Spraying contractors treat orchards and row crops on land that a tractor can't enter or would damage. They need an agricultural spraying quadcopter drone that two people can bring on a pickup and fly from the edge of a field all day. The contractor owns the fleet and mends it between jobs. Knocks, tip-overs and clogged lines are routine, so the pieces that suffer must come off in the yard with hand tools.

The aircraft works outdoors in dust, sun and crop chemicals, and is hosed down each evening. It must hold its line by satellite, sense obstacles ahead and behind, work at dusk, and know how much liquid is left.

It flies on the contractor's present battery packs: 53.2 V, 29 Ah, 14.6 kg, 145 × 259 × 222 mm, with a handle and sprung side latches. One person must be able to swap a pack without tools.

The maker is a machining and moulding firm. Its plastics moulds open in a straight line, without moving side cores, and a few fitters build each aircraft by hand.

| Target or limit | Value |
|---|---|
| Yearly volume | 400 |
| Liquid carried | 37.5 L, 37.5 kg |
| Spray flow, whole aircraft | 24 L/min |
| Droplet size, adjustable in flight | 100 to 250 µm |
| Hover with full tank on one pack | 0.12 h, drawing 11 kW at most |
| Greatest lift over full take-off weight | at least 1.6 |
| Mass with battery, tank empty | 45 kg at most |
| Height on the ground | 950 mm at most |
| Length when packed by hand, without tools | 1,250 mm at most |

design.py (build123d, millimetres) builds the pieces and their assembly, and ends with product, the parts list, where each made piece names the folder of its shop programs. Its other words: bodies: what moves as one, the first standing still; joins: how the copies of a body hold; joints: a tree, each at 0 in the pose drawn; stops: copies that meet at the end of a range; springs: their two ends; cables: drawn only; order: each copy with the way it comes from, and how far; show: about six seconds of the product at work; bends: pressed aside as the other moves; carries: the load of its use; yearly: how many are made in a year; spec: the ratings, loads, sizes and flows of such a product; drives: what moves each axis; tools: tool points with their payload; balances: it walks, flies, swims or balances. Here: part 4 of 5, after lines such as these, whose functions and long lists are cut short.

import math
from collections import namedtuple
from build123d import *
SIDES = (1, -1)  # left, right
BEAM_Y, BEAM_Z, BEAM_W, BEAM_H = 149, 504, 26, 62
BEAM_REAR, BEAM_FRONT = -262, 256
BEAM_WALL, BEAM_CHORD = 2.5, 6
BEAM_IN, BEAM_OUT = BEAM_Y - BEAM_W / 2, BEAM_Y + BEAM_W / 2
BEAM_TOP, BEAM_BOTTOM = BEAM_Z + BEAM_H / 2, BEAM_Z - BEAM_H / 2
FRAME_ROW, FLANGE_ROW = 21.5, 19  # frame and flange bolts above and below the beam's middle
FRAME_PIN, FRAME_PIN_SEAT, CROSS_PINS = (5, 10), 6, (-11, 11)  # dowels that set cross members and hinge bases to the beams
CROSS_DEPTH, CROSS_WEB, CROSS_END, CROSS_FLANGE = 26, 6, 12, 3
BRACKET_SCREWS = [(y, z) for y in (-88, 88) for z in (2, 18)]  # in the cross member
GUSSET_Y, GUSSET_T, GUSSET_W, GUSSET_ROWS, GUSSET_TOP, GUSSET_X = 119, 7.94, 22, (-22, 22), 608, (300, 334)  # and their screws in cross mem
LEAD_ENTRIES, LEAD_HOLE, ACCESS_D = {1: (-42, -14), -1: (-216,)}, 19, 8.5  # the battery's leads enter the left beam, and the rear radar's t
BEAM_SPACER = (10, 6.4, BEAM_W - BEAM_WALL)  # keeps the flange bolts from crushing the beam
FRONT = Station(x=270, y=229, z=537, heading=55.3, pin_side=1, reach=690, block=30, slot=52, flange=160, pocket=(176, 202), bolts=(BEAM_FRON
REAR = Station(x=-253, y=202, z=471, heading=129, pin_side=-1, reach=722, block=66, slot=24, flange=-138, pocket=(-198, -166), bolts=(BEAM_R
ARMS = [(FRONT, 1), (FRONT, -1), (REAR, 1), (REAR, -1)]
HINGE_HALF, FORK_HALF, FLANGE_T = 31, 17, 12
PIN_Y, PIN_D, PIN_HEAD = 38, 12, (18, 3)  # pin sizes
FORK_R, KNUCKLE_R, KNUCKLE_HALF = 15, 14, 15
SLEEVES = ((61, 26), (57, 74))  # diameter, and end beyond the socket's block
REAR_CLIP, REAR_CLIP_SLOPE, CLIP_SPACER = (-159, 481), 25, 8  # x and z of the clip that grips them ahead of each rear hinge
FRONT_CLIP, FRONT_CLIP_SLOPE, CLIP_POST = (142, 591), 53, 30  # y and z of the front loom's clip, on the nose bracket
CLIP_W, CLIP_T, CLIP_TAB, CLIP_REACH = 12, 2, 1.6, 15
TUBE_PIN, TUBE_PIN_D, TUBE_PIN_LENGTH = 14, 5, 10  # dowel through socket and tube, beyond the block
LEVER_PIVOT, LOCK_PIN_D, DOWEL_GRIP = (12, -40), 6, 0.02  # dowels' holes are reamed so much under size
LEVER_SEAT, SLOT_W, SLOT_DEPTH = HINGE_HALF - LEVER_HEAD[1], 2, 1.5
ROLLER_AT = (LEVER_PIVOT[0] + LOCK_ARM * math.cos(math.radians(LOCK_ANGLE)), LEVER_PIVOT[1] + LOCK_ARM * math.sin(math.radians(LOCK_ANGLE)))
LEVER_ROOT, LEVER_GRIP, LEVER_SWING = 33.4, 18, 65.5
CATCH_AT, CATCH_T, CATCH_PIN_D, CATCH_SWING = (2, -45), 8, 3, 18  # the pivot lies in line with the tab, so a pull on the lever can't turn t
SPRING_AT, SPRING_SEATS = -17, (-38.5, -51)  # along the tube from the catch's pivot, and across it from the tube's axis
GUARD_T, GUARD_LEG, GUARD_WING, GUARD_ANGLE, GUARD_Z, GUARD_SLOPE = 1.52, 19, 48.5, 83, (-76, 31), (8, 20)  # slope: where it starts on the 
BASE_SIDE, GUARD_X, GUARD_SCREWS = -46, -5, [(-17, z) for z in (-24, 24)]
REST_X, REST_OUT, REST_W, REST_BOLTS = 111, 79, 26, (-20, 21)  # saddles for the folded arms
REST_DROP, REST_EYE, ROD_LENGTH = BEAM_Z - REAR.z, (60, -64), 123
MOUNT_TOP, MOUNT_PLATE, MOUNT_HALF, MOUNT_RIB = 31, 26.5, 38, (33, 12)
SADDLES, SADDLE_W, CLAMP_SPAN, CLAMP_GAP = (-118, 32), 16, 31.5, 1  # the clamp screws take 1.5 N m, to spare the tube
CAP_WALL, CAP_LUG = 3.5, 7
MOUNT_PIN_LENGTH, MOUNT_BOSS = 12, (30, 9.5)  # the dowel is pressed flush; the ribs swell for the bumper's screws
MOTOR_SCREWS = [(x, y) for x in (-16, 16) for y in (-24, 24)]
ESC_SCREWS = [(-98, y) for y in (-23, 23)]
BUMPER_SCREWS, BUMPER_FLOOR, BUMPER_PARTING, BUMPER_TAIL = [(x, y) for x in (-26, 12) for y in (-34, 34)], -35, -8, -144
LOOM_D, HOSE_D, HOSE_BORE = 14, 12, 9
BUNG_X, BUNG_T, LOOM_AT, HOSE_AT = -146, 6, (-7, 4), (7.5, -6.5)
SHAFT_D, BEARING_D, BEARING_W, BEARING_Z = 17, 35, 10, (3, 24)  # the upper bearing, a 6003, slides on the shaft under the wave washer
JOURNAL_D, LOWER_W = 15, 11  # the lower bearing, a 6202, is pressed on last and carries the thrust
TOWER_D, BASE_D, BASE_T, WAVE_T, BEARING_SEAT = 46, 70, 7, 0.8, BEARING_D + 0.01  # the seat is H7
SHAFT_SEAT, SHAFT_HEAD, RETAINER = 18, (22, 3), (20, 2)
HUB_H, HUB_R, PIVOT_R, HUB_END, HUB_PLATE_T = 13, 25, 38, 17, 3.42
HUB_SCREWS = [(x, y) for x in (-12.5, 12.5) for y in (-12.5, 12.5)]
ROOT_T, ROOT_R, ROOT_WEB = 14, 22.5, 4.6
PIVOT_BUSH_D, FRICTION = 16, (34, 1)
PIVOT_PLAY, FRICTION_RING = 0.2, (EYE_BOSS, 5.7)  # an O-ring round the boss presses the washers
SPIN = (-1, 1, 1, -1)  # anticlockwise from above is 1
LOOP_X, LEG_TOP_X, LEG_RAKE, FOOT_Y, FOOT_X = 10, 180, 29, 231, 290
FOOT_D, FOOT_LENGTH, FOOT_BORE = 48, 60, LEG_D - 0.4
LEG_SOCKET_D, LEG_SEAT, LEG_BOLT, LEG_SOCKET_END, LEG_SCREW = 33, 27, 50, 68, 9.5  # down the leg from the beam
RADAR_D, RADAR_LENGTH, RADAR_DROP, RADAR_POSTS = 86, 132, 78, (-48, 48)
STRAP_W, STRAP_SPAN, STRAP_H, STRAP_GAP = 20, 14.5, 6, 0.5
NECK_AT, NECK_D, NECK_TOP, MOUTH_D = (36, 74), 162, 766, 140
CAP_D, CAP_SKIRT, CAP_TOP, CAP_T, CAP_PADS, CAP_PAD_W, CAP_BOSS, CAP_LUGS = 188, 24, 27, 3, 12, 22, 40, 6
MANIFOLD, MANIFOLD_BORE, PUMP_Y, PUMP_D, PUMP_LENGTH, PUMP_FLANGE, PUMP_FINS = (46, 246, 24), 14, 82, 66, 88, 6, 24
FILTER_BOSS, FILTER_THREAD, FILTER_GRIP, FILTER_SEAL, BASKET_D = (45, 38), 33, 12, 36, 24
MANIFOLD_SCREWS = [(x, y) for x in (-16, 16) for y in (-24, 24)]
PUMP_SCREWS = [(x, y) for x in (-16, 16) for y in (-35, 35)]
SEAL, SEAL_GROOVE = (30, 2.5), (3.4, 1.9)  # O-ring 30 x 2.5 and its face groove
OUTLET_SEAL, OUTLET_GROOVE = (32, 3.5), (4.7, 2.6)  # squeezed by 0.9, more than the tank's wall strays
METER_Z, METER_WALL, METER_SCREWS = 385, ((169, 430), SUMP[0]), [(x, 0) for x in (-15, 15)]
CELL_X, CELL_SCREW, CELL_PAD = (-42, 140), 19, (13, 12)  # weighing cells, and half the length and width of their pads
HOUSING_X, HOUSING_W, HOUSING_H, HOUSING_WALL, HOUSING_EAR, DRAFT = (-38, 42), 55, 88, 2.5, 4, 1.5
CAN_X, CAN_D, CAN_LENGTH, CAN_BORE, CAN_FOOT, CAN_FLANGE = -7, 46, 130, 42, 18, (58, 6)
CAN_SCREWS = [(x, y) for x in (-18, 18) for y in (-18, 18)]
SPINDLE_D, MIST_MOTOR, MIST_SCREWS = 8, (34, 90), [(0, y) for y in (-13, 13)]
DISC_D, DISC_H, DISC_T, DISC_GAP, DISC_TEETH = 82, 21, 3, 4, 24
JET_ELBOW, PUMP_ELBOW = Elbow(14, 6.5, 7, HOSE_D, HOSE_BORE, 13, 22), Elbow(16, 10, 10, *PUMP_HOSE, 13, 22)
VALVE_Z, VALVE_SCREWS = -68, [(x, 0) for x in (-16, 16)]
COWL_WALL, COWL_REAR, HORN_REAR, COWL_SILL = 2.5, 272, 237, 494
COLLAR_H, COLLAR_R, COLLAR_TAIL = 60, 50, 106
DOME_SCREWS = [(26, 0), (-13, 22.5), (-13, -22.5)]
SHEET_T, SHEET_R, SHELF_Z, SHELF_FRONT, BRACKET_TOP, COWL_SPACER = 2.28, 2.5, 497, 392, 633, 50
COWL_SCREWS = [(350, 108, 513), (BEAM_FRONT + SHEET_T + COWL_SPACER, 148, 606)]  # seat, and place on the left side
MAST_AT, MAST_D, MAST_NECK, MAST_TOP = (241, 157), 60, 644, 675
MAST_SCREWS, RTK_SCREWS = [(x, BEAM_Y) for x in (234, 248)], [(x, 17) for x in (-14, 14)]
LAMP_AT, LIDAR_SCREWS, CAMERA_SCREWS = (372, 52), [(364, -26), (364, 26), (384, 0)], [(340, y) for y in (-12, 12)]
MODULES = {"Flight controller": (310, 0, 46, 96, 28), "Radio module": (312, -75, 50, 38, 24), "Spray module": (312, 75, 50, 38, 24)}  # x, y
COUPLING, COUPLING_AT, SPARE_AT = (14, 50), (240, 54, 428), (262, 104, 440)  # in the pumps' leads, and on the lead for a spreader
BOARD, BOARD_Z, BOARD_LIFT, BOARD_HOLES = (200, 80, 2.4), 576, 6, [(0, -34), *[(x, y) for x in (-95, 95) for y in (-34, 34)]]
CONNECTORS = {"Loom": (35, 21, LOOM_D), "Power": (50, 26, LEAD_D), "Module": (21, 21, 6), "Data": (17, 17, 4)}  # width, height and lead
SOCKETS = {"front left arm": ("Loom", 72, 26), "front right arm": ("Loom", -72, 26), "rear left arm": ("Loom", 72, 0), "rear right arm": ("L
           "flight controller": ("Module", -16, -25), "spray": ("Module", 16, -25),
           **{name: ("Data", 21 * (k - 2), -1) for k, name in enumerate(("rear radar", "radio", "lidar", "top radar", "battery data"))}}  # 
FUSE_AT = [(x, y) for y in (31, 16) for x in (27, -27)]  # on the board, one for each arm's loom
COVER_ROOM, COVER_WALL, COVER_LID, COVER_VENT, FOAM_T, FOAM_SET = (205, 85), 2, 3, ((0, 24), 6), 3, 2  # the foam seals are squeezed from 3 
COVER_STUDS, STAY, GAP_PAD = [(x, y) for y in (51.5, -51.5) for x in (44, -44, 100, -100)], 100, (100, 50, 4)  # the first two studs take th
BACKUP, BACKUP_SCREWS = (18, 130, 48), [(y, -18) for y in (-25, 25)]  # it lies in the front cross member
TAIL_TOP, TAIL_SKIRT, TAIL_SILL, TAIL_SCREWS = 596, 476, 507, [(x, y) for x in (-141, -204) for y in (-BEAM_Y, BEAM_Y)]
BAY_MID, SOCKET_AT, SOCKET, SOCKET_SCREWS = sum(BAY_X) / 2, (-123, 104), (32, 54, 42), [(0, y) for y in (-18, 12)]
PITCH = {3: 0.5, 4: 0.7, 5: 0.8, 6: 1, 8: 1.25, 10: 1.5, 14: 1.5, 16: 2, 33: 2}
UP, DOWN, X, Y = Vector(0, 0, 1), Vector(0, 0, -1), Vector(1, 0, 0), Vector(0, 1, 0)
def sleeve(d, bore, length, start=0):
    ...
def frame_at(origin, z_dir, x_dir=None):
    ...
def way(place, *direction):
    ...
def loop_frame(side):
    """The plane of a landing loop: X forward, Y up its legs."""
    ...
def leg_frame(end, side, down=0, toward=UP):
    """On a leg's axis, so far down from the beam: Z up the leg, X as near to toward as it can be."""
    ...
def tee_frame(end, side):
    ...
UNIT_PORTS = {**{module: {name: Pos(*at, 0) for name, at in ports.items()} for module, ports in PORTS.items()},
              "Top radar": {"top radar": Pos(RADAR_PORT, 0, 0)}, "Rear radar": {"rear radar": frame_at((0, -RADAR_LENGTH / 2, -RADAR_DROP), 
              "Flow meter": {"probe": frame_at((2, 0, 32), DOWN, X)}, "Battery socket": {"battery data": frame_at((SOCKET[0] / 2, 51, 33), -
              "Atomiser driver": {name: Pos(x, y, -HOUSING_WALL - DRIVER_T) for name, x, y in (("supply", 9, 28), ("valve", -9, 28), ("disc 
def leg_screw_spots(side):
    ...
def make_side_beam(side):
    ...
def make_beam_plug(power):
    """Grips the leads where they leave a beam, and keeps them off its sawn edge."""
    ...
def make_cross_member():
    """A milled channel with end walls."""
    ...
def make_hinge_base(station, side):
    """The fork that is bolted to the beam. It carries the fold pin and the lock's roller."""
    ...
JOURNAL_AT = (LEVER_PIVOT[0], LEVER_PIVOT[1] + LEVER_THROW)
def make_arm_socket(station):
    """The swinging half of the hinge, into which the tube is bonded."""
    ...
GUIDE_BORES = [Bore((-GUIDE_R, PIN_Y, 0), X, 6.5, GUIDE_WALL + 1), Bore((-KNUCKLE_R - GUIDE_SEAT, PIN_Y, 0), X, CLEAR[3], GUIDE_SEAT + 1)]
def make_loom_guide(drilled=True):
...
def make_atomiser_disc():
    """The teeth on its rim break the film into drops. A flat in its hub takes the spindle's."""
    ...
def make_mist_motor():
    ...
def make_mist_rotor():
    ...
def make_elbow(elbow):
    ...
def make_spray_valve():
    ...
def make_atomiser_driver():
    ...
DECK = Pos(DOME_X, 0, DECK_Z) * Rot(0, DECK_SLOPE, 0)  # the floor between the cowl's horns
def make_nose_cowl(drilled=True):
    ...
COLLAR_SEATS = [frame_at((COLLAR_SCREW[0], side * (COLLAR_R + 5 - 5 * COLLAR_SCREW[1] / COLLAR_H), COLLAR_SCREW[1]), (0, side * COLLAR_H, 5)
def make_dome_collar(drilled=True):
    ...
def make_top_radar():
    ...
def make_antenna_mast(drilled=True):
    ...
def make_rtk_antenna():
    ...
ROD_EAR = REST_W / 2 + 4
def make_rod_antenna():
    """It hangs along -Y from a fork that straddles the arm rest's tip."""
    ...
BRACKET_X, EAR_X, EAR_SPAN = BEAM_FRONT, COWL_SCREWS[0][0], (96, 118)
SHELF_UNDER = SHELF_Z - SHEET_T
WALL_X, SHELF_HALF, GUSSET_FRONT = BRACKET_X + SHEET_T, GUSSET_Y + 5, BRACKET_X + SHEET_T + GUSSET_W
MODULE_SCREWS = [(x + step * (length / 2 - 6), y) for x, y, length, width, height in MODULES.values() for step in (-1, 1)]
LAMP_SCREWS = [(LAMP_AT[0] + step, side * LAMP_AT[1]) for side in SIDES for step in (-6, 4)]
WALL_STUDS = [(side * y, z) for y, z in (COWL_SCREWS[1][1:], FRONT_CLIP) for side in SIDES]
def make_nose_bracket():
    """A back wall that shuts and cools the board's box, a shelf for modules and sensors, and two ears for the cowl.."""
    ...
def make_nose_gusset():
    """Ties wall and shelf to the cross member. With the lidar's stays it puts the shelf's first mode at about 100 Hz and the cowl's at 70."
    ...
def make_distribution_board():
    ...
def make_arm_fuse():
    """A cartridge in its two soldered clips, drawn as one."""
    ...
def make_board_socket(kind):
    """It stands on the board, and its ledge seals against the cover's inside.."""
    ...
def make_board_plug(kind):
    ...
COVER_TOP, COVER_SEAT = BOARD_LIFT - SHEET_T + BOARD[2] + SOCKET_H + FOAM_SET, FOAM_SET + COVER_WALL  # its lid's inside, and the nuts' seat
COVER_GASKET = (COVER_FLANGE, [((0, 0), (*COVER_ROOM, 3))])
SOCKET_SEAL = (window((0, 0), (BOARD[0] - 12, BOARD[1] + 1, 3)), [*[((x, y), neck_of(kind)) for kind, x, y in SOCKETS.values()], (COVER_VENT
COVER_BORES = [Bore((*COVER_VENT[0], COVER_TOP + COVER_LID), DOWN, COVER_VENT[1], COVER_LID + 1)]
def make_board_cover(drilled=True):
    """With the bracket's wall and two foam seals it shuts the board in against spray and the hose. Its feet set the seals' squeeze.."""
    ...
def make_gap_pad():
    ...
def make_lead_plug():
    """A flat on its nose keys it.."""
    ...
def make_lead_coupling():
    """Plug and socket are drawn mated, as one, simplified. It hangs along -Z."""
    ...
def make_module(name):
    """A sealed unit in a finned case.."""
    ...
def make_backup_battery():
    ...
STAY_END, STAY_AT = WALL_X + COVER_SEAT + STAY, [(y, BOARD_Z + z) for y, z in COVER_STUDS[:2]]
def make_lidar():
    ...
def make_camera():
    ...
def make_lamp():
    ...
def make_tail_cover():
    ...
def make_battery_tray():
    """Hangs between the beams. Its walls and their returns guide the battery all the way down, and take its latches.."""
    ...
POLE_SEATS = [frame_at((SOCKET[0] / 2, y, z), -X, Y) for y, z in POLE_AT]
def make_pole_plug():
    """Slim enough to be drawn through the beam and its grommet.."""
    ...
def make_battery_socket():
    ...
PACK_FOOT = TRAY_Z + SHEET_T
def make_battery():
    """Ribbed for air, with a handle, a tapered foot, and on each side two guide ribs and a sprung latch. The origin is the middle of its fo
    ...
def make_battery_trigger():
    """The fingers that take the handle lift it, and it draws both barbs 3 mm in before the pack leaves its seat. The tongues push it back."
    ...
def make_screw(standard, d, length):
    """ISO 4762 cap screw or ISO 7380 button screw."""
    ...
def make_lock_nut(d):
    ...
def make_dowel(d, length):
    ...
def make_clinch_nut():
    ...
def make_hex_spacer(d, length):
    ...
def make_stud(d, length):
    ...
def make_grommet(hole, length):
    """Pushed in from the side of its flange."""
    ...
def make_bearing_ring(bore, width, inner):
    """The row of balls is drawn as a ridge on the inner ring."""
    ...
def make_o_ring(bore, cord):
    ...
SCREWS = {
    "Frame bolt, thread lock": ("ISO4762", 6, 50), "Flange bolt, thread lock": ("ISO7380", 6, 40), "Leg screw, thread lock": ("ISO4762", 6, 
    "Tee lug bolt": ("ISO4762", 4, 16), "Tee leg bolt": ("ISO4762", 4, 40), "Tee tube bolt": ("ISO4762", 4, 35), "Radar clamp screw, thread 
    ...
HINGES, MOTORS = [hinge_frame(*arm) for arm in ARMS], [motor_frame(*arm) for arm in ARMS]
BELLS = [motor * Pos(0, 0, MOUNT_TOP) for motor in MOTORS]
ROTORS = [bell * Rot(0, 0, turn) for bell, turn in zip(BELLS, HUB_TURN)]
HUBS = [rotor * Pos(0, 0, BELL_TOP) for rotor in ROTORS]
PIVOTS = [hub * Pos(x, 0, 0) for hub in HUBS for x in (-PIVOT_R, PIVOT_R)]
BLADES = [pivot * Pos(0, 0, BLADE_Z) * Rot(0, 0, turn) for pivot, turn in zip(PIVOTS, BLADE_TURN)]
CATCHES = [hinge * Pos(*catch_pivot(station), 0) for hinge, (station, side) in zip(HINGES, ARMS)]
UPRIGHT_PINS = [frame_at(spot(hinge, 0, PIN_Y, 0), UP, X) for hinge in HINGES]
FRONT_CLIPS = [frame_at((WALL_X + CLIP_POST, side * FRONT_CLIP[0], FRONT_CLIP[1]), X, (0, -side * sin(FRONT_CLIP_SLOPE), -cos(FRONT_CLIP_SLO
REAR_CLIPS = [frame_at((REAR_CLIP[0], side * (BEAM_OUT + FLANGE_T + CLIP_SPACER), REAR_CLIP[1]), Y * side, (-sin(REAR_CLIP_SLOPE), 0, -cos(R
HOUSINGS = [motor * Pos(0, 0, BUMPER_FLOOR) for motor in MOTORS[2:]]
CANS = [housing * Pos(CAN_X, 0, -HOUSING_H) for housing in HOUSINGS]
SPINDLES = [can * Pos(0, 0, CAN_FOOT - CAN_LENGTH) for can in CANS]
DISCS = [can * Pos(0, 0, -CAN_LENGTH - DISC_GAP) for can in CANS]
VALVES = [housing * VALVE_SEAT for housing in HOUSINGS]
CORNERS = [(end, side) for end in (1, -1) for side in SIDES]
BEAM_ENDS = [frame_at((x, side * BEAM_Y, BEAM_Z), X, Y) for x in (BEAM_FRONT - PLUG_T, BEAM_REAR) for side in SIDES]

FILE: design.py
LEGS, TEES = [leg_frame(*corner) for corner in CORNERS], [tee_frame(*corner) for corner in CORNERS]
RUNGS = {end: Pos(tee_frame(end, 1).position.X, 0, tee_frame(end, 1).position.Z) for end in (1, -1)}
RESTS = [frame_at((end * REST_X, side * BEAM_OUT, BEAM_Z), X * side * end, Y * side) for end, side in CORNERS]
PUMPS = [OUTLET * Pos(0, side * PUMP_Y, MANIFOLD_H) for side in SIDES]
CELLS = [Pos(x, side * BEAM_Y, BEAM_TOP) for x in CELL_X for side in SIDES]
MASTS = [Pos(MAST_AT[0], side * MAST_AT[1], BEAM_TOP) * Rot(0, 0, 90 - 90 * side) for side in SIDES]
BOARD_FRAME, COVER = (frame_at((x, 0, BOARD_Z), X, Y) for x in (BRACKET_X + BOARD_LIFT, WALL_X))
ON_BOARD = {name: BOARD_FRAME * Pos(x, y, BOARD[2]) * Rot(0, 0, 180 * (x < 0)) for name, (kind, x, y) in SOCKETS.items()}
COUPLINGS = [*[Pos(COUPLING_AT[0], side * COUPLING_AT[1], COUPLING_AT[2]) for side in SIDES], frame_at(SPARE_AT, (-1, 1, 2))]
PROBE_SEAT = OUTLET * frame_at(PROBE_BORE.at, -X, Y)
CAP, FILTER = Pos(*NECK_AT, NECK_TOP), OUTLET * Pos(0, 0, FILTER_TOP)
JET_ELBOWS = [can * frame_at((CAN_D / 2, 0, JET_Z), X, UP) for can in CANS]
PUMP_ELBOWS = [pump * PUMP_OUTLET * Rot(0, 0, 90 + 90 * side) for pump, side in zip(PUMPS, SIDES)]
BAY, DOCK = Pos(BAY_MID, 0, PACK_FOOT), Pos(*SOCKET_AT, PACK_FOOT)
FLIP = Rot(180, 0, 0)


def each(frames, *locals_):
    return [frame * local for frame in frames for local in locals_]


def facing(direction, *points):
    """Places with their Z along direction, such as the seats of screws."""
    return [frame_at(point, direction) for point in points]


def outward_y(place):
    """The way along a place's Y that points away from the aircraft's middle."""
    return Y * math.copysign(1, way(place, 0, 1, 0).dot(Vector(place.position.X, place.position.Y, 0)))


def tee_bolts(index, nut):
    return [tee * frame_at(at + outward_y(tee) * (-height if nut else height), outward_y(tee) * (-1 if nut else 1)) for tee in TEES for at, height in TEE_SCREWS[index]]


def flange_bolts(grip):
    return [frame_at((station.bolts[1], side * (BEAM_IN - grip(station)), BEAM_Z + z), -Y * side) for station, side in ARMS for z in (-FLANGE_ROW, FLANGE_ROW)]


PLACES = {
    "Left beam": [Pos(0, BEAM_Y, BEAM_Z)], "Right beam": [Pos(0, -BEAM_Y, BEAM_Z)],
    "Cross member": [frame_at((BEAM_FRONT, 0, BEAM_Z), -X, -Y), frame_at((BEAM_REAR, 0, BEAM_Z), X, Y)],
    "Front left hinge base": HINGES[:1], "Front right hinge base": HINGES[1:2], "Rear left hinge base": HINGES[2:3], "Rear right hinge base": HINGES[3:],
    "Frame bolt, thread lock": [frame_at((station.bolts[0], side * (BEAM_OUT + FLANGE_T), BEAM_Z + z), Y * side) for station, side in ARMS for z in (-FRAME_ROW, FRAME_ROW)],
    "Flange bolt, thread lock": flange_bolts(lambda station: SHEET_T * (station is REAR)), "Beam spacer": flange_bolts(lambda station: -BEAM_SPACER[2]),
    "Member dowel": [frame_at((station.bolts[0], side * (BEAM_IN - FRAME_PIN_SEAT), BEAM_Z + z), Y * side) for station, side in ARMS for z in CROSS_PINS],
    "Base dowel": [frame_at((x, side * (BEAM_OUT + FRAME_PIN_SEAT), BEAM_Z), -Y * side) for station, side in ARMS for x in station.bolts],
    "Battery lead bung": BEAM_ENDS[:1], "Beam plug": BEAM_ENDS[1:],
    "Left hinge guard": [HINGES[0] * frame_at((GUARD_X, BASE_SIDE, 0), -Y, X)], "Right hinge guard": [HINGES[1] * frame_at((GUARD_X, BASE_SIDE, 0), -Y, X)],
    "Guard screw, thread lock": each(HINGES[:2], *facing(-Y, *[(x, BASE_SIDE - GUARD_T, z) for x, z in GUARD_SCREWS])),
    "Arm rest": RESTS, "Rest bead": each(RESTS, *[Pos(at) for at in BEADS]),
    "Rest bolt": [frame_at((end * REST_X, side * (BEAM_IN - SHEET_T * (end < 0)), BEAM_Z + end * REST_BOLTS[1]), -Y * side) for end, side in CORNERS],
    "Rest screw": [frame_at((end * REST_X, side * (BEAM_OUT - BEAM_WALL), BEAM_Z + end * REST_BOLTS[0]), -Y * side) for end, side in CORNERS],
    "Beam grommet": facing(DOWN, *[(x, side * BEAM_Y, BEAM_BOTTOM) for side in SIDES for x in LEAD_ENTRIES[side]]),
    "Rest nut": each(RESTS, *facing(X, *[(REST_SEAT, z, 0) for z in REST_BOLTS])),
    "Rod antenna": each(RESTS[:2], Pos(*REST_EYE, 0)), "Rod antenna screw, nylon patch": each(RESTS[:2], Pos(*REST_EYE, ROD_EAR)),
    "Front arm socket": HINGES[:2], "Rear arm socket": HINGES[2:], "Front arm tube": HINGES[:2], "Rear arm tube": HINGES[2:], "Front lock lever": HINGES[:2], "Rear lock lever": HINGES[2:],
    "Tube dowel": [hinge * Pos(station.block + TUBE_PIN, 0, SLEEVES[0][0] / 2 - TUBE_PIN_LENGTH) for hinge, (station, side) in zip(HINGES, ARMS)],
    "Fold bush": each(HINGES, Pos(0, PIN_Y, KNUCKLE_HALF), Pos(0, PIN_Y, -KNUCKLE_HALF) * FLIP), "Fold pin": each(UPRIGHT_PINS, Pos(0, 0, -HINGE_HALF)),
    "Fold pin washer": each(UPRIGHT_PINS, Pos(0, 0, -HINGE_HALF) * FLIP), "Fold pin screw, thread lock": each(UPRIGHT_PINS, Pos(0, 0, -HINGE_HALF - 1.6) * FLIP),
    "Lock roller": each(HINGES, Pos(*ROLLER_AT, -LEVER_ROOT / 2)), "Roller pin": each(HINGES, Pos(*ROLLER_AT, -30)), "Lever pin": each(HINGES, Pos(*JOURNAL_AT, 0)),
    "Lever pin washer": each(HINGES, Pos(*JOURNAL_AT, -LEVER_SEAT) * FLIP), "Lever pin screw, thread lock": each(HINGES, Pos(*JOURNAL_AT, -LEVER_SEAT - 1) * FLIP),
    "Lever catch": CATCHES, "Catch pin": each(CATCHES, Pos(0, 0, -LEVER_GRIP / 2)), "Catch spring": each(CATCHES, frame_at((SPRING_AT, SPRING_SEATS[0] - CATCH_AT[1], 0), -Y)),
    "Loom guide": HINGES, "Guide screw, thread lock": each(HINGES, frame_at(GUIDE_BORES[1].at, -X)),
    "Front loom clip": FRONT_CLIPS, "Front clip screw, thread lock": each(FRONT_CLIPS, Pos(0, 0, CLIP_TAB)),
    "Rear loom clip": REAR_CLIPS, "Clip spacer": each(REAR_CLIPS, Pos(0, 0, -CLIP_SPACER)), "Rear clip screw, thread lock": each(REAR_CLIPS, Pos(0, 0, CLIP_TAB)),
    "Motor mount": MOTORS, "Mount dowel": each(MOTORS, Pos(SADDLES[0], 0, MOUNT_TOP - MOUNT_PIN_LENGTH)), "Tube bung": each(MOTORS, frame_at((BUNG_X, 0, 0), X, Y)), "Clamp cap": each(MOTORS, *[frame_at((x, 0, 0), X, Y) for x in SADDLES]),
    "Clamp screw, thread lock": each(MOTORS, *facing(DOWN, *[(x, y, -CLAMP_GAP - CAP_LUG) for x in SADDLES for y in (-CLAMP_SPAN, CLAMP_SPAN)])),
    "Speed controller": MOTORS, "Controller plug": MOTORS, "Controller screw, thread lock": each(MOTORS, *facing(DOWN, *[(x, y, MOUNT_PLATE) for x, y in ESC_SCREWS])),
    "Motor bumper": MOTORS, "Bumper spacer": each(MOTORS, *[Pos(x, y, BUMPER_FLOOR) for x, y in BUMPER_SCREWS]),
    "Bumper washer": each(MOTORS[:2], *facing(DOWN, *[(x, y, BUMPER_FLOOR) for x, y in BUMPER_SCREWS])),
    "Bumper screw, thread lock": [motor * frame_at((x, y, BUMPER_FLOOR - grip), DOWN) for motor, grip in zip(MOTORS, (1, 1, HOUSING_EAR, HOUSING_EAR)) for x, y in BUMPER_SCREWS],
    "Motor base": BELLS, "Motor screw, thread lock": each(MOTORS, *facing(DOWN, *[(x, y, MOUNT_PLATE) for x, y in MOTOR_SCREWS])), "Motor stator": BELLS, "Bearing spacer": BELLS,
    **{f"{which} bearing {ring} ring": each(BELLS, Pos(0, 0, z)) for which, z in zip(("Lower", "Upper"), BEARING_Z) for ring in ("outer", "inner")},
    "Motor rotor": ROTORS, "Rotor lid": ROTORS, "Motor shaft": ROTORS, "Wave washer": each(ROTORS, Pos(0, 0, TOWER_TOP)), "Retainer washer": each(ROTORS, Pos(0, 0, BEARING_Z[0] - RETAINER[1])),
    "Retainer screw, thread lock": each(ROTORS, Pos(0, 0, BEARING_Z[0] - RETAINER[1]) * FLIP),
    "Propeller hub": HUBS, "Hub screw, thread lock": each(HUBS, *[Pos(x, y, HUB_SEAT) for x, y in HUB_SCREWS]), "Hub plate": each(HUBS, Pos(0, 0, HUB_H + PIVOT_H)),
    "Pivot bush": each(PIVOTS, Pos(0, 0, HUB_H)), "Pivot bolt, thread lock": each(PIVOTS, Pos(0, 0, HUB_H + PIVOT_H + HUB_PLATE_T)),
    "Friction washer": each(PIVOTS, Pos(0, 0, HUB_H), Pos(0, 0, HUB_H + PIVOT_H - FRICTION[1])),
    "Friction ring": each(BLADES, Pos(0, 0, (ROOT_WEB + ROOT_T) / 4 + PIVOT_PLAY / 2)),
    "Anticlockwise blade": [blade for k, blade in enumerate(BLADES) if SPIN[k // 2] > 0], "Clockwise blade": [blade for k, blade in enumerate(BLADES) if SPIN[k // 2] < 0],
    "Atomiser housing": HOUSINGS, "Atomiser can": CANS, "Can screw, thread lock": each(CANS, *[Pos(x, y, HOUSING_WALL) for x, y in CAN_SCREWS]), "Mist motor": SPINDLES, "Mist motor rotor": SPINDLES,
    "Mist motor screw, thread lock": each(CANS, *facing(DOWN, *[(x, y, -CAN_LENGTH) for x, y in MIST_SCREWS])), "Atomiser disc": DISCS,
    "Disc screw, thread lock": each(DISCS, Pos(0, 0, -DISC_H) * FLIP), "Jet elbow": JET_ELBOWS,
    "Spray valve": VALVES, "Atomiser driver": VALVES, "Valve screw, nylon patch": each(VALVES, *[Pos(x, y, 3) for x, y in VALVE_SCREWS]),
    "Left landing loop": [loop_frame(1)], "Right landing loop": [loop_frame(-1)], "Foot": [frame_at((LOOP_X + end * FOOT_X, side * FOOT_Y, FOOT_D / 2), X) for end, side in CORNERS],
    "Leg socket": LEGS, "Leg screw, thread lock": [Pos(p + UP * BEAM_CHORD) for side in SIDES for p in leg_screw_spots(side)],
    "Leg bolt": [leg * frame_at(outward_y(leg) * LEG_SOCKET_D / 2 - UP * LEG_BOLT, outward_y(leg)) for leg in LEGS],
    "Leg nut": [leg * frame_at(-outward_y(leg) * LEG_SOCKET_D / 2 - UP * LEG_BOLT, -outward_y(leg)) for leg in LEGS],
    "Tee half A": TEES, "Tee half B": TEES, "Front cross tube": [RUNGS[1]], "Rear cross tube": [RUNGS[-1]],
    "Tee lug bolt": tee_bolts(slice(2), False), "Tee leg bolt": tee_bolts(slice(2, 3), False), "Tee tube bolt": tee_bolts(slice(3, 4), False), "Tee nut": tee_bolts(slice(4), True),
    "Rear radar": [RUNGS[-1]], "Rear radar antenna": [RUNGS[-1] * frame_at((0, 30 - RADAR_LENGTH / 2, -RADAR_DROP), Y)],
    "Radar clamp": each([RUNGS[-1]], *[frame_at((0, y, 0), Y, X) for y in RADAR_POSTS]),
    "Radar clamp screw, thread lock": each([RUNGS[-1]], *[Pos(hole.at[0], hole.at[1], STRAP_GAP + STRAP_H) for hole in REAR_RADAR_BORES]),
    "Tank": [Location()], "Tank cap": [CAP], "Cap gasket": [CAP], "Cap vent": [CAP * Pos(0, 0, CAP_TOP)], "Pump manifold": [OUTLET],
    "Filter cap": [FILTER], "Strainer": [FILTER], "Filter seal": [FILTER * Pos(0, 0, SEAL_GROOVE[1] / 2)], "Pump elbow": PUMP_ELBOWS, "Empty probe": [PROBE_SEAT],
    "Tank insert": INSERTS, "Suction bend": [OUTLET],
    "Outlet seal": [OUTLET * Pos(0, 0, OUTLET_GROOVE[1] / 2)], "Pump seal": each(PUMPS, Pos(0, 0, -SEAL_GROOVE[1] / 2)), "Gallery plug": [OUTLET * frame_at(hole.at, -hole.along) for hole in GALLERY[1::2]],
    "Manifold screw, nylon patch": each([OUTLET], *[Pos(x, y, MANIFOLD_H) for x, y in MANIFOLD_SCREWS]), "Pump": PUMPS, "Pump impeller": PUMPS,
    "Pump screw, nylon patch": each(PUMPS, *[Pos(x, y, PUMP_FLANGE) for x, y in PUMP_SCREWS]),
    "Flow meter": [METER], "Meter screw, nylon patch": each([METER], *[Pos(x, y, 4) for x, y in METER_SCREWS]),
    "Weighing cell": CELLS, "Cell screw, thread lock": each(CELLS, *[Pos(x, 0, 4) for x in (-CELL_SCREW, CELL_SCREW)]),
    "Antenna mast": MASTS, "Mast screw, nylon patch": [Pos(x, side * y, BEAM_TOP + COWL_WALL) for side in SIDES for x, y in MAST_SCREWS], "RTK antenna": each(MASTS, Pos(0, 0, MAST_TOP - BEAM_TOP)),
    "Antenna screw, nylon patch": each(MASTS, *facing(DOWN, *[(x, y, MAST_NECK - BEAM_TOP) for x, y in RTK_SCREWS])),
    "Nose bracket": [Location()], "Bracket screw, thread lock": facing(X, *[(BRACKET_X + SHEET_T, y, BEAM_Z + z) for y, z in BRACKET_SCREWS]),
    "Board standoff": facing(X, *[(BRACKET_X, y, BOARD_Z + z) for y, z in BOARD_HOLES]), "Distribution board": [BOARD_FRAME], "Arm fuse": each([BOARD_FRAME], *[Pos(x, y, BOARD[2]) for x, y in FUSE_AT]), "Board screw, thread lock": each([BOARD_FRAME], *[Pos(x, y, BOARD[2]) for x, y in BOARD_HOLES]),
    **{name: facing(X, *[(x, y, z) for y, z in studs]) for name, x, studs in (("Cowl stud", BRACKET_X, WALL_STUDS[:2]), ("Clip stud", BRACKET_X, WALL_STUDS[2:]), ("Cowl spacer", WALL_X, WALL_STUDS[:2]), ("Clip post", WALL_X, WALL_STUDS[2:]))},
    "Nose gusset": [Pos(0, side * GUSSET_Y, 0) for side in SIDES], "Gusset bolt, thread lock": facing(-X, *[(BEAM_FRONT - CROSS_WEB, side * GUSSET_Y, BEAM_Z + z) for side in SIDES for z in GUSSET_ROWS]),
    "Gusset screw, thread lock": [*facing(-X, *[(BRACKET_X, side * GUSSET_Y, GUSSET_TOP) for side in SIDES]), *[Pos(x, side * GUSSET_Y, SHELF_Z) for x in GUSSET_X for side in SIDES]],
    **{f"{kind} {half}": [ON_BOARD[name] for name in SOCKETS if SOCKETS[name][0] == kind] for kind in CONNECTORS for half in ("socket", "plug")},
    "Gap pad": [COVER], "Cover gasket": [COVER], "Socket seal": [COVER * Pos(0, 0, COVER_TOP - (FOAM_SET + FOAM_T) / 2)], "Board cover": [COVER], "Cover vent": [COVER * Pos(COVER_BORES[0].at)],
    **{name: each([COVER], *[Pos(x, y, z) for x, y in studs]) for name, studs, z in (("Cover stud", COVER_STUDS, -SHEET_T), ("Cover nut", COVER_STUDS[2:], COVER_SEAT), ("Lidar stay", COVER_STUDS[:2], COVER_SEAT))},
    "Stay screw, thread lock": facing(X, *[(STAY_END + 4, y, z) for y, z in STAY_AT]), "Lead coupling": COUPLINGS,

    "Cowl nut": facing(-X, *[(EAR_X - SHEET_T, side * COWL_SCREWS[0][1], COWL_SCREWS[0][2]) for side in SIDES]),
    **{name: [Pos(x, y, SHELF_Z)] for name, (x, y, *size) in MODULES.items()}, "Backup battery": [Pos(BEAM_FRONT - CROSS_WEB, 0, BEAM_Z)], "Lidar": [Location()], "Camera": [Location()],
    "Lamp": [Pos(LAMP_AT[0], side * LAMP_AT[1], SHELF_UNDER) for side in SIDES], "Lidar screw, thread lock": facing(DOWN, *[(x, y, SHELF_UNDER) for x, y in LIDAR_SCREWS]),
    "Module screw, thread lock": [*facing(DOWN, *[(x, y, SHELF_UNDER) for x, y in MODULE_SCREWS]), *[Pos(x, y, SHELF_Z) for x, y in CAMERA_SCREWS + LAMP_SCREWS]],
    "Backup screw, nylon patch": facing(X, *[(BEAM_FRONT, y, BEAM_Z + z) for y, z in BACKUP_SCREWS]),
    "Nose cowl": [Location()], "Cowl screw, nylon patch": facing(X, *[(x + COWL_WALL, side * y, z) for x, y, z in COWL_SCREWS for side in SIDES]),
    "Dome collar": [DECK], "Top radar": [DECK * Pos(0, 0, COLLAR_H)], "Top radar antenna": [DECK * Pos(0, 0, COLLAR_H + 30)],
    "Collar screw, nylon patch": each([DECK], *COLLAR_SEATS), "Dome spacer": each([DECK], *[Pos(x, y, 0) for x, y in DOME_SCREWS]), "Dome screw, nylon patch": each([DECK], *facing(DOWN, *[(x, y, -COWL_WALL) for x, y in DOME_SCREWS])),
    "Tail cover": [Location()], "Tail screw, nylon patch": [Pos(x, y, BEAM_TOP + COWL_WALL) for x, y in TAIL_SCREWS],
    "Battery tray": [Location()], "Battery socket": [DOCK], "Socket screw, thread lock": each([DOCK], *facing(DOWN, *[(x, y, -SHEET_T) for x, y in SOCKET_SCREWS])), "Pole plug": each([DOCK], *POLE_SEATS),
    "Battery": [BAY], "Battery trigger": [BAY],
}
PLUGGED = [(f"{name}-{k + 1}", port, place * local) for name, ports in UNIT_PORTS.items() for k, place in enumerate(PLACES[name]) for port, local in ports.items()]
PLACES["Lead plug"] = [place for host, port, place in PLUGGED]


if __name__ == "__main__":
    part = {name: make_screw(*size) for name, size in SCREWS.items()} | {
        "Left beam": make_side_beam(1), "Right beam": make_side_beam(-1), "Cross member": make_cross_member(), "Front left hinge base": make_hinge_base(FRONT, 1),
        "Front right hinge base": make_hinge_base(FRONT, -1), "Rear left hinge base": make_hinge_base(REAR, 1), "Rear right hinge base": make_hinge_base(REAR, -1),
        "Beam spacer": sleeve(*BEAM_SPACER), "Member dowel": make_dowel(*FRAME_PIN), "Base dowel": make_dowel(*FRAME_PIN),
        "Battery lead bung": make_beam_plug(True), "Beam plug": make_beam_plug(False), "Left hinge guard": make_hinge_guard(1), "Right hinge guard": make_hinge_guard(-1),
        "Arm rest": make_arm_rest(), "Rest bead": make_rest_bead(), "Beam grommet": make_grommet(LEAD_HOLE, BEAM_CHORD + 1),
        "Rest nut": make_lock_nut(4), "Rod antenna": make_rod_antenna(), "Front arm socket": make_arm_socket(FRONT), "Rear arm socket": make_arm_socket(REAR),
        "Front arm tube": make_arm_tube(FRONT), "Rear arm tube": make_arm_tube(REAR), "Front lock lever": make_lock_lever(FRONT), "Rear lock lever": make_lock_lever(REAR),
        "Tube dowel": make_dowel(TUBE_PIN_D, TUBE_PIN_LENGTH), "Fold bush": make_fold_bush(), "Fold pin": make_fold_pin(), "Fold pin washer": sleeve(18, 6.4, 1.6),
        "Lock roller": make_lock_roller(), "Roller pin": make_dowel(LOCK_PIN_D, 60), "Lever pin": make_lever_pin(), "Lever pin washer": sleeve(12, 4.3, 1),
        "Lever catch": make_lever_catch(), "Catch pin": make_dowel(CATCH_PIN_D, LEVER_GRIP), "Catch spring": make_catch_spring(), "Motor mount": make_motor_mount(),
        "Loom guide": make_loom_guide(), "Front loom clip": make_loom_clip(LOOM_D), "Rear loom clip": make_loom_clip(LOOM_D, HOSE_D), "Clip spacer": sleeve(8, 4.3, CLIP_SPACER), "Clip post": make_hex_spacer(4, CLIP_POST),
        "Mount dowel": make_dowel(TUBE_PIN_D, MOUNT_PIN_LENGTH), "Clamp cap": make_clamp_cap(), "Speed controller": make_speed_controller(), "Motor bumper": make_motor_bumper(),
        "Bumper spacer": sleeve(8, 4.3, MOUNT_RIB[1] - BUMPER_FLOOR), "Bumper washer": sleeve(16, 4.3, 1), "Motor base": make_motor_base(), "Motor stator": make_stator(),
        "Bearing spacer": make_bearing_spacer(), "Upper bearing outer ring": make_bearing_ring(SHAFT_D, BEARING_W, False), "Upper bearing inner ring": make_bearing_ring(SHAFT_D, BEARING_W, True),
        "Lower bearing outer ring": make_bearing_ring(JOURNAL_D, LOWER_W, False), "Lower bearing inner ring": make_bearing_ring(JOURNAL_D, LOWER_W, True), "Tube bung": make_tube_bung(),
        "Motor rotor": make_magnet_ring(), "Rotor lid": make_rotor_lid(), "Motor shaft": make_motor_shaft(), "Wave washer": sleeve(22.5, 17.3, WAVE_T),
        "Retainer washer": sleeve(RETAINER[0], 8.4, RETAINER[1]), "Propeller hub": make_propeller_hub(), "Hub plate": make_hub_plate(), "Pivot bush": make_pivot_bush(),
        "Friction washer": sleeve(FRICTION[0], PIVOT_BUSH_D, FRICTION[1]), "Friction ring": make_o_ring(*FRICTION_RING), "Anticlockwise blade": make_blade(1),
        "Clockwise blade": make_blade(-1), "Atomiser housing": make_atomiser_housing(), "Atomiser can": make_atomiser_can(), "Mist motor": make_mist_motor(),
        "Mist motor rotor": make_mist_rotor(), "Atomiser disc": make_atomiser_disc(), "Jet elbow": make_elbow(JET_ELBOW), "Pump elbow": make_elbow(PUMP_ELBOW), "Spray valve": make_spray_valve(),
        "Atomiser driver": make_atomiser_driver(), "Left landing loop": make_landing_loop(1), "Right landing loop": make_landing_loop(-1), "Foot": make_foot(),
        "Leg socket": make_leg_socket(), "Leg nut": make_lock_nut(5), "Tee half A": make_tee_half(1), "Tee half B": make_tee_half(-1), "Front cross tube": make_cross_tube(1),
        "Rear cross tube": make_cross_tube(-1), "Tee nut": make_lock_nut(4), "Rear radar": make_rear_radar(), "Rear radar antenna": make_radar_antenna(),
        "Radar clamp": make_radar_clamp(), "Tank": make_tank(), "Tank cap": make_tank_cap(), "Cap gasket": make_cap_gasket(), "Cap vent": make_vent(VENT_D, CAP_T),
        "Pump manifold": make_pump_manifold(), "Strainer": make_strainer(), "Filter cap": make_filter_cap(), "Filter seal": make_o_ring(FILTER_SEAL, SEAL[1]),
        "Tank insert": make_tank_insert(), "Suction bend": make_suction_bend(), "Outlet seal": make_o_ring(*OUTLET_SEAL),
        "Pump seal": make_o_ring(*SEAL), "Gallery plug": make_gallery_plug(), "Pump": make_pump_body(), "Pump impeller": make_impeller(), "Flow meter": make_flow_meter(),
        "Weighing cell": make_weighing_cell(), "Antenna mast": make_antenna_mast(), "RTK antenna": make_rtk_antenna(), "Nose bracket": make_nose_bracket(),
        "Board standoff": sleeve(4.2, 3, BOARD_LIFT), "Distribution board": make_distribution_board(), "Arm fuse": make_arm_fuse(), "Cowl stud": make_stud(4, 10), "Clip stud": make_stud(4, 10), "Cowl spacer": make_hex_spacer(4, COWL_SPACER),
        "Nose gusset": make_nose_gusset(), "Loom socket": make_board_socket("Loom"), "Power socket": make_board_socket("Power"), "Module socket": make_board_socket("Module"),
        "Data socket": make_board_socket("Data"), "Loom plug": make_board_plug("Loom"), "Power plug": make_board_plug("Power"), "Module plug": make_board_plug("Module"),
        "Data plug": make_board_plug("Data"), "Gap pad": make_gap_pad(), "Cover gasket": make_sheet_seal(*COVER_GASKET, FOAM_T), "Socket seal": make_sheet_seal(*SOCKET_SEAL, FOAM_T),
        "Board cover": make_board_cover(), "Cover vent": make_vent(COVER_VENT[1], COVER_LID), "Cover stud": make_stud(3, 12), "Cover nut": make_lock_nut(3), "Lidar stay": make_hex_spacer(3, STAY),
        "Lead plug": make_lead_plug(), "Lead coupling": make_lead_coupling(), "Empty probe": make_empty_probe(),
        "Cowl nut": make_clinch_nut(), "Flight controller": make_module("Flight controller"), "Radio module": make_module("Radio module"),
        "Spray module": make_module("Spray module"), "Backup battery": make_backup_battery(), "Lidar": make_lidar(), "Camera": make_camera(), "Lamp": make_lamp(),
        "Nose cowl": make_nose_cowl(), "Dome collar": make_dome_collar(), "Top radar": make_top_radar(), "Top radar antenna": make_radar_antenna(),
        "Dome spacer": sleeve(8, 4.3, COLLAR_H - COWL_WALL), "Tail cover": make_tail_cover(), "Battery tray": make_battery_tray(), "Battery socket": make_battery_socket(),
        "Pole plug": make_pole_plug(), "Battery": make_battery(), "Battery trigger": make_battery_trigger(), "Controller plug": make_controller_plug(),
    }
    assembly = Compound(children=[
        PLACES["Left beam"][0] * part["Left beam"],  # Left beam-1
        PLACES["Right beam"][0] * part["Right beam"],  # Right beam-1
        *[place * part["Cross member"] for place in PLACES["Cross member"]],  # Cross member
        PLACES["Front left hinge base"][0] * part["Front left hinge base"],  # Front left hinge base-1
        PLACES["Front right hinge base"][0] * part["Front right hinge base"],  # Front right hinge base-1
        PLACES["Rear left hinge base"][0] * part["Rear left hinge base"],  # Rear left hinge base-1
        PLACES["Rear right hinge base"][0] * part["Rear right hinge base"],  # Rear right hinge base-1
        *[place * part["Frame bolt, thread lock"] for place in PLACES["Frame bolt, thread lock"]],  # Frame bolt, thread lock
        *[place * part["Flange bolt, thread lock"] for place in PLACES["Flange bolt, thread lock"]],  # Flange bolt, thread lock
        *[place * part["Beam spacer"] for place in PLACES["Beam spacer"]],  # Beam spacer
        *[place * part["Member dowel"] for place in PLACES["Member dowel"]],  # Member dowel
        *[place * part["Base dowel"] for place in PLACES["Base dowel"]],  # Base dowel
        PLACES["Battery lead bung"][0] * part["Battery lead bung"],  # Battery lead bung-1
        *[place * part["Beam plug"] for place in PLACES["Beam plug"]],  # Beam plug
        PLACES["Left hinge guard"][0] * part["Left hinge guard"],  # Left hinge guard-1
        PLACES["Right hinge guard"][0] * part["Right hinge guard"],  # Right hinge guard-1
        *[place * part["Guard screw, thread lock"] for place in PLACES["Guard screw, thread lock"]],  # Guard screw, thread lock
        *[place * part["Arm rest"] for place in PLACES["Arm rest"]],  # Arm rest
        *[place * part["Rest bead"] for place in PLACES["Rest bead"]],  # Rest bead
        *[place * part["Rest bolt"] for place in PLACES["Rest bolt"]],  # Rest bolt
        *[place * part["Rest screw"] for place in PLACES["Rest screw"]],  # Rest screw
        *[place * part["Beam grommet"] for place in PLACES["Beam grommet"]],  # Beam grommet
        *[place * part["Rest nut"] for place in PLACES["Rest nut"]],  # Rest nut
        *[place * part["Rod antenna"] for place in PLACES["Rod antenna"]],  # Rod antenna
        *[place * part["Rod antenna screw, nylon patch"] for place in PLACES["Rod antenna screw, nylon patch"]],  # Rod antenna screw, nylon patch
        *[place * part["Front arm socket"] for place in PLACES["Front arm socket"]],  # Front arm socket
        *[place * part["Rear arm socket"] for place in PLACES["Rear arm socket"]],  # Rear arm socket
        *[place * part["Front arm tube"] for place in PLACES["Front arm tube"]],  # Front arm tube
        *[place * part["Rear arm tube"] for place in PLACES["Rear arm tube"]],  # Rear arm tube
        *[place * part["Front lock lever"] for place in PLACES["Front lock lever"]],  # Front lock lever
        *[place * part["Rear lock lever"] for place in PLACES["Rear lock lever"]],  # Rear lock lever
        *[place * part["Tube dowel"] for place in PLACES["Tube dowel"]],  # Tube dowel
        *[place * part["Fold bush"] for place in PLACES["Fold bush"]],  # Fold bush
        *[place * part["Fold pin"] for place in PLACES["Fold pin"]],  # Fold pin
        *[place * part["Fold pin washer"] for place in PLACES["Fold pin washer"]],  # Fold pin washer
        *[place * part["Fold pin screw, thread lock"] for place in PLACES["Fold pin screw, thread lock"]],  # Fold pin screw, thread lock
        *[place * part["Lock roller"] for place in PLACES["Lock roller"]],  # Lock roller
        *[place * part["Roller pin"] for place in PLACES["Roller pin"]],  # Roller pin
        *[place * part["Lever pin"] for place in PLACES["Lever pin"]],  # Lever pin
        *[place * part["Lever pin washer"] for place in PLACES["Lever pin washer"]],  # Lever pin washer
        *[place * part["Lever pin screw, thread lock"] for place in PLACES["Lever pin screw, thread lock"]],  # Lever pin screw, thread lock
        *[place * part["Lever catch"] for place in PLACES["Lever catch"]],  # Lever catch
        *[place * part["Catch pin"] for place in PLACES["Catch pin"]],  # Catch pin
        *[place * part["Catch spring"] for place in PLACES["Catch spring"]],  # Catch spring
        *[place * part["Loom guide"] for place in PLACES["Loom guide"]],  # Loom guide
        *[place * part["Guide screw, thread lock"] for place in PLACES["Guide screw, thread lock"]],  # Guide screw, thread lock
        *[place * part["Front loom clip"] for place in PLACES["Front loom clip"]],  # Front loom clip
        *[place * part["Front clip screw, thread lock"] for place in PLACES["Front clip screw, thread lock"]],  # Front clip screw, thread lock
        *[place * part["Rear loom clip"] for place in PLACES["Rear loom clip"]],  # Rear loom clip
        *[place * part["Clip spacer"] for place in PLACES["Clip spacer"]],  # Clip spacer
        *[place * part["Rear clip screw, thread lock"] for place in PLACES["Rear clip screw, thread lock"]],  # Rear clip screw, thread lock
        *[place * part["Motor mount"] for place in PLACES["Motor mount"]],  # Motor mount
        *[place * part["Mount dowel"] for place in PLACES["Mount dowel"]],  # Mount dowel
        *[place * part["Tube bung"] for place in PLACES["Tube bung"]],  # Tube bung
        *[place * part["Clamp cap"] for place in PLACES["Clamp cap"]],  # Clamp cap
        *[place * part["Clamp screw, thread lock"] for place in PLACES["Clamp screw, thread lock"]],  # Clamp screw, thread lock
        *[place * part["Speed controller"] for place in PLACES["Speed controller"]],  # Speed controller
        *[place * part["Controller plug"] for place in PLACES["Controller plug"]],  # Controller plug
        *[place * part["Controller screw, thread lock"] for place in PLACES["Controller screw, thread lock"]],  # Controller screw, thread lock
        *[place * part["Motor bumper"] for place in PLACES["Motor bumper"]],  # Motor bumper
        *[place * part["Bumper spacer"] for place in PLACES["Bumper spacer"]],  # Bumper spacer
        *[place * part["Bumper washer"] for place in PLACES["Bumper washer"]],  # Bumper washer
        *[place * part["Bumper screw, thread lock"] for place in PLACES["Bumper screw, thread lock"]],  # Bumper screw, thread lock
        *[place * part["Motor base"] for place in PLACES["Motor base"]],  # Motor base
        *[place * part["Motor screw, thread lock"] for place in PLACES["Motor screw, thread lock"]],  # Motor screw, thread lock
        *[place * part["Motor stator"] for place in PLACES["Motor stator"]],  # Motor stator
        *[place * part["Bearing spacer"] for place in PLACES["Bearing spacer"]],  # Bearing spacer
        *[place * part["Lower bearing outer ring"] for place in PLACES["Lower bearing outer ring"]],  # Lower bearing outer ring
        *[place * part["Lower bearing inner ring"] for place in PLACES["Lower bearing inner ring"]],  # Lower bearing inner ring
        *[place * part["Upper bearing outer ring"] for place in PLACES["Upper bearing outer ring"]],  # Upper bearing outer ring
        *[place * part["Upper bearing inner ring"] for place in PLACES["Upper bearing inner ring"]],  # Upper bearing inner ring
        *[place * part["Motor rotor"] for place in PLACES["Motor rotor"]],  # Motor rotor
        *[place * part["Rotor lid"] for place in PLACES["Rotor lid"]],  # Rotor lid
        *[place * part["Motor shaft"] for place in PLACES["Motor shaft"]],  # Motor shaft
        *[place * part["Wave washer"] for place in PLACES["Wave washer"]],  # Wave washer
        *[place * part["Retainer washer"] for place in PLACES["Retainer washer"]],  # Retainer washer
        *[place * part["Retainer screw, thread lock"] for place in PLACES["Retainer screw, thread lock"]],  # Retainer screw, thread lock
        *[place * part["Propeller hub"] for place in PLACES["Propeller hub"]],  # Propeller hub
        *[place * part["Hub screw, thread lock"] for place in PLACES["Hub screw, thread lock"]],  # Hub screw, thread lock
        *[place * part["Hub plate"] for place in PLACES["Hub plate"]],  # Hub plate
        *[place * part["Pivot bush"] for place in PLACES["Pivot bush"]],  # Pivot bush
        *[place * part["Pivot bolt, thread lock"] for place in PLACES["Pivot bolt, thread lock"]],  # Pivot bolt, thread lock
        *[place * part["Friction washer"] for place in PLACES["Friction washer"]],  # Friction washer
        *[place * part["Friction ring"] for place in PLACES["Friction ring"]],  # Friction ring
        *[place * part["Anticlockwise blade"] for place in PLACES["Anticlockwise blade"]],  # Anticlockwise blade
        *[place * part["Clockwise blade"] for place in PLACES["Clockwise blade"]],  # Clockwise blade
        *[place * part["Atomiser housing"] for place in PLACES["Atomiser housing"]],  # Atomiser housing
        *[place * part["Atomiser can"] for place in PLACES["Atomiser can"]],  # Atomiser can
        *[place * part["Can screw, thread lock"] for place in PLACES["Can screw, thread lock"]],  # Can screw, thread lock
        *[place * part["Mist motor"] for place in PLACES["Mist motor"]],  # Mist motor
        *[place * part["Mist motor rotor"] for place in PLACES["Mist motor rotor"]],  # Mist motor rotor
        *[place * part["Mist motor screw, thread lock"] for place in PLACES["Mist motor screw, thread lock"]],  # Mist motor screw, thread lock
        *[place * part["Atomiser disc"] for place in PLACES["Atomiser disc"]],  # Atomiser disc
        *[place * part["Disc screw, thread lock"] for place in PLACES["Disc screw, thread lock"]],  # Disc screw, thread lock
        *[place * part["Jet elbow"] for place in PLACES["Jet elbow"]],  # Jet elbow
        *[place * part["Spray valve"] for place in PLACES["Spray valve"]],  # Spray valve
        *[place * part["Atomiser driver"] for place in PLACES["Atomiser driver"]],  # Atomiser driver
        *[place * part["Valve screw, nylon patch"] for place in PLACES["Valve screw, nylon patch"]],  # Valve screw, nylon patch
        PLACES["Left landing loop"][0] * part["Left landing loop"],  # Left landing loop-1
        PLACES["Right landing loop"][0] * part["Right landing loop"],  # Right landing loop-1
        *[place * part["Foot"] for place in PLACES["Foot"]],  # Foot
        *[place * part["Leg socket"] for place in PLACES["Leg socket"]],  # Leg socket
        *[place * part["Leg screw, thread lock"] for place in PLACES["Leg screw, thread lock"]],  # Leg screw, thread lock
        *[place * part["Leg bolt"] for place in PLACES["Leg bolt"]],  # Leg bolt
        *[place * part["Leg nut"] for place in PLACES["Leg nut"]],  # Leg nut
        *[place * part["Tee half A"] for place in PLACES["Tee half A"]],  # Tee half A
        *[place * part["Tee half B"] for place in PLACES["Tee half B"]],  # Tee half B
        PLACES["Front cross tube"][0] * part["Front cross tube"],  # Front cross tube-1
        PLACES["Rear cross tube"][0] * part["Rear cross tube"],  # Rear cross tube-1
        *[place * part["Tee lug bolt"] for place in PLACES["Tee lug bolt"]],  # Tee lug bolt
        *[place * part["Tee leg bolt"] for place in PLACES["Tee leg bolt"]],  # Tee leg bolt
        *[place * part["Tee tube bolt"] for place in PLACES["Tee tube bolt"]],  # Tee tube bolt
        *[place * part["Tee nut"] for place in PLACES["Tee nut"]],  # Tee nut
        PLACES["Rear radar"][0] * part["Rear radar"],  # Rear radar-1
        PLACES["Rear radar antenna"][0] * part["Rear radar antenna"],  # Rear radar antenna-1
        *[place * part["Radar clamp"] for place in PLACES["Radar clamp"]],  # Radar clamp
        *[place * part["Radar clamp screw, thread lock"] for place in PLACES["Radar clamp screw, thread lock"]],  # Radar clamp screw, thread lock
        PLACES["Tank"][0] * part["Tank"],  # Tank-1
        PLACES["Tank cap"][0] * part["Tank cap"],  # Tank cap-1
        PLACES["Cap gasket"][0] * part["Cap gasket"],  # Cap gasket-1
        PLACES["Cap vent"][0] * part["Cap vent"],  # Cap vent-1
        PLACES["Pump manifold"][0] * part["Pump manifold"],  # Pump manifold-1
        PLACES["Filter cap"][0] * part["Filter cap"],  # Filter cap-1
        PLACES["Strainer"][0] * part["Strainer"],  # Strainer-1
        PLACES["Filter seal"][0] * part["Filter seal"],  # Filter seal-1
        *[place * part["Pump elbow"] for place in PLACES["Pump elbow"]],  # Pump elbow
        PLACES["Empty probe"][0] * part["Empty probe"],  # Empty probe-1
        *[place * part["Tank insert"] for place in PLACES["Tank insert"]],  # Tank insert
        PLACES["Suction bend"][0] * part["Suction bend"],  # Suction bend-1
        PLACES["Outlet seal"][0] * part["Outlet seal"],  # Outlet seal-1
        *[place * part["Pump seal"] for place in PLACES["Pump seal"]],  # Pump seal
        *[place * part["Gallery plug"] for place in PLACES["Gallery plug"]],  # Gallery plug
        *[place * part["Manifold screw, nylon patch"] for place in PLACES["Manifold screw, nylon patch"]],  # Manifold screw, nylon patch
        *[place * part["Pump"] for place in PLACES["Pump"]],  # Pump
        *[place * part["Pump impeller"] for place in PLACES["Pump impeller"]],  # Pump impeller
        *[place * part["Pump screw, nylon patch"] for place in PLACES["Pump screw, nylon patch"]],  # Pump screw, nylon patch
        PLACES["Flow meter"][0] * part["Flow meter"],  # Flow meter-1
        *[place * part["Meter screw, nylon patch"] for place in PLACES["Meter screw, nylon patch"]],  # Meter screw, nylon patch
        *[place * part["Weighing cell"] for place in PLACES["Weighing cell"]],  # Weighing cell
        *[place * part["Cell screw, thread lock"] for place in PLACES["Cell screw, thread lock"]],  # Cell screw, thread lock
        *[place * part["Antenna mast"] for place in PLACES["Antenna mast"]],  # Antenna mast
        *[place * part["Mast screw, nylon patch"] for place in PLACES["Mast screw, nylon patch"]],  # Mast screw, nylon patch
        *[place * part["RTK antenna"] for place in PLACES["RTK antenna"]],  # RTK antenna
        *[place * part["Antenna screw, nylon patch"] for place in PLACES["Antenna screw, nylon patch"]],  # Antenna screw, nylon patch
        PLACES["Nose bracket"][0] * part["Nose bracket"],  # Nose bracket-1
        *[place * part["Bracket screw, thread lock"] for place in PLACES["Bracket screw, thread lock"]],  # Bracket screw, thread lock
        *[place * part["Board standoff"] for place in PLACES["Board standoff"]],  # Board standoff
        PLACES["Distribution board"][0] * part["Distribution board"],  # Distribution board-1
        *[place * part["Arm fuse"] for place in PLACES["Arm fuse"]],  # Arm fuse
        *[place * part["Board screw, thread lock"] for place in PLACES["Board screw, thread lock"]],  # Board screw, thread lock
        *[place * part["Cowl stud"] for place in PLACES["Cowl stud"]],  # Cowl stud
        *[place * part["Clip stud"] for place in PLACES["Clip stud"]],  # Clip stud
        *[place * part["Cowl spacer"] for place in PLACES["Cowl spacer"]],  # Cowl spacer
        *[place * part["Clip post"] for place in PLACES["Clip post"]],  # Clip post
        *[place * part["Nose gusset"] for place in PLACES["Nose gusset"]],  # Nose gusset
        *[place * part["Gusset bolt, thread lock"] for place in PLACES["Gusset bolt, thread lock"]],  # Gusset bolt, thread lock
        *[place * part["Gusset screw, thread lock"] for place in PLACES["Gusset screw, thread lock"]],  # Gusset screw, thread lock
        *[place * part["Loom socket"] for place in PLACES["Loom socket"]],  # Loom socket
        *[place * part["Loom plug"] for place in PLACES["Loom plug"]],  # Loom plug
        PLACES["Power socket"][0] * part["Power socket"],  # Power socket-1
        PLACES["Power plug"][0] * part["Power plug"],  # Power plug-1
        *[place * part["Module socket"] for place in PLACES["Module socket"]],  # Module socket
        *[place * part["Module plug"] for place in PLACES["Module plug"]],  # Module plug
        *[place * part["Data socket"] for place in PLACES["Data socket"]],  # Data socket
        *[place * part["Data plug"] for place in PLACES["Data plug"]],  # Data plug
        PLACES["Gap pad"][0] * part["Gap pad"],  # Gap pad-1
        PLACES["Cover gasket"][0] * part["Cover gasket"],  # Cover gasket-1
        PLACES["Socket seal"][0] * part["Socket seal"],  # Socket seal-1
        PLACES["Board cover"][0] * part["Board cover"],  # Board cover-1
        PLACES["Cover vent"][0] * part["Cover vent"],  # Cover vent-1
        *[place * part["Cover stud"] for place in PLACES["Cover stud"]],  # Cover stud
        *[place * part["Cover nut"] for place in PLACES["Cover nut"]],  # Cover nut
        *[place * part["Lidar stay"] for place in PLACES["Lidar stay"]],  # Lidar stay
        *[place * part["Stay screw, thread lock"] for place in PLACES["Stay screw, thread lock"]],  # Stay screw, thread lock
        *[place * part["Lead coupling"] for place in PLACES["Lead coupling"]],  # Lead coupling
        *[place * part["Cowl nut"] for place in PLACES["Cowl nut"]],  # Cowl nut
        PLACES["Flight controller"][0] * part["Flight controller"],  # Flight controller-1
        PLACES["Radio module"][0] * part["Radio module"],  # Radio module-1
        PLACES["Spray module"][0] * part["Spray module"],  # Spray module-1
        PLACES["Backup battery"][0] * part["Backup battery"],  # Backup battery-1
        PLACES["Lidar"][0] * part["Lidar"],  # Lidar-1
        PLACES["Camera"][0] * part["Camera"],  # Camera-1
        *[place * part["Lamp"] for place in PLACES["Lamp"]],  # Lamp
        *[place * part["Lidar screw, thread lock"] for place in PLACES["Lidar screw, thread lock"]],  # Lidar screw, thread lock
        *[place * part["Module screw, thread lock"] for place in PLACES["Module screw, thread lock"]],  # Module screw, thread lock
        *[place * part["Backup screw, nylon patch"] for place in PLACES["Backup screw, nylon patch"]],  # Backup screw, nylon patch
        PLACES["Nose cowl"][0] * part["Nose cowl"],  # Nose cowl-1
        *[place * part["Cowl screw, nylon patch"] for place in PLACES["Cowl screw, nylon patch"]],  # Cowl screw, nylon patch
        PLACES["Dome collar"][0] * part["Dome collar"],  # Dome collar-1
        PLACES["Top radar"][0] * part["Top radar"],  # Top radar-1
        PLACES["Top radar antenna"][0] * part["Top radar antenna"],  # Top radar antenna-1
        *[place * part["Collar screw, nylon patch"] for place in PLACES["Collar screw, nylon patch"]],  # Collar screw, nylon patch
        *[place * part["Dome spacer"] for place in PLACES["Dome spacer"]],  # Dome spacer
        *[place * part["Dome screw, nylon patch"] for place in PLACES["Dome screw, nylon patch"]],  # Dome screw, nylon patch
        PLACES["Tail cover"][0] * part["Tail cover"],  # Tail cover-1
        *[place * part["Tail screw, nylon patch"] for place in PLACES["Tail screw, nylon patch"]],  # Tail screw, nylon patch
        PLACES["Battery tray"][0] * part["Battery tray"],  # Battery tray-1
        PLACES["Battery socket"][0] * part["Battery socket"],  # Battery socket-1
        *[place * part["Socket screw, thread lock"] for place in PLACES["Socket screw, thread lock"]],  # Socket screw, thread lock
        *[place * part["Pole plug"] for place in PLACES["Pole plug"]],  # Pole plug
        PLACES["Battery"][0] * part["Battery"],  # Battery-1
        PLACES["Battery trigger"][0] * part["Battery trigger"],  # Battery trigger-1
        *[place * part["Lead plug"] for place in PLACES["Lead plug"]],  # Lead plug
    ])

# ---------------------------------------------------------------- the product

NAMES = ["front left", "front right", "rear left", "rear right"]
HANDS = {1: "Anticlockwise blade", -1: "Clockwise blade"}


def xyz(vector):
    return [round(v, 3) for v in Vector(vector)]


def every(*names):
    return [f"{name}-{k + 1}" for name in names for k in range(len(PLACES[name]))]


def share(k, of, *names):
    """The copies that belong to one of several like assemblies."""
    return [copy for name in names for copy in every(name)[k * len(PLACES[name]) // of:(k + 1) * len(PLACES[name]) // of]]


def on_side(side, *names):
    return [f"{name}-{k + 1}" for name in names for k, place in enumerate(PLACES[name]) if side * place.position.Y > 0]


def plugs_in(*hosts):
    return [plug for plug, (host, port, place) in zip(every("Lead plug"), PLUGGED) if host in hosts]


def of_arm(k, kind):
    return f"{('Front', 'Rear')[k // 2]} {kind}-{k % 2 + 1}"


def base_of(k):
    return f"{NAMES[k].capitalize()} hinge base-1"


def blade_of(k):
    return f"{HANDS[SPIN[k // 2]]}-{2 * SPIN[:k // 2].count(SPIN[k // 2]) + k % 2 + 1}"


def tapped(bores):
    return [{"male": False, "d": hole.d, "pitch": PITCH[hole.d], "from": xyz(hole.at), "to": xyz(Vector(hole.at) + Vector(hole.along) * hole.depth)} for hole in bores if hole.kind.startswith("tap")]


def stud(d, length):
    return [{"male": True, "d": d, "pitch": PITCH[d], "from": [0, 0, 0], "to": [0, 0, -length]}]


def made(material, finish, *names, **more):
    return {name: {"folder": name.lower().replace(" ", "_"), "material": material, "finish": finish, **more} for name in names}


def unit(name, grams, finish="#1c1c1e plastic", bores=(), **more):
    return {"bought": name, "grams": grams, "finish": finish, **({"threads": tapped(bores)} if bores else {}), **more}


ALLOY, BLACK, SILVER, WHITE = "aluminium 6061-T6", "black anodised", "#b4b6b8 paint", "#f4f3ee plastic"
STAINLESS = {"material": "stainless steel 304", "finish": "stainless steel"}
MIST_UNIT, PUMP_UNIT = "sealed brushless atomiser motor 53 V 300 W, 16000 rpm, 0.24 N m (0.27 N m for 30 s)", "magnet-drive impeller pump 12 L/min at 1.5 bar with brushless motor and driver, 53 V 150 W"
LIFT_UNIT = "frameless brushless outrunner motor, stator 124 x 25, 36 slots, 42 poles, 60 rpm/V, 53 V 6.8 kW, sensorless"
RADAR_UNIT = "rotating 60 GHz radar with scan motor and encoder, 12 V 10 W"
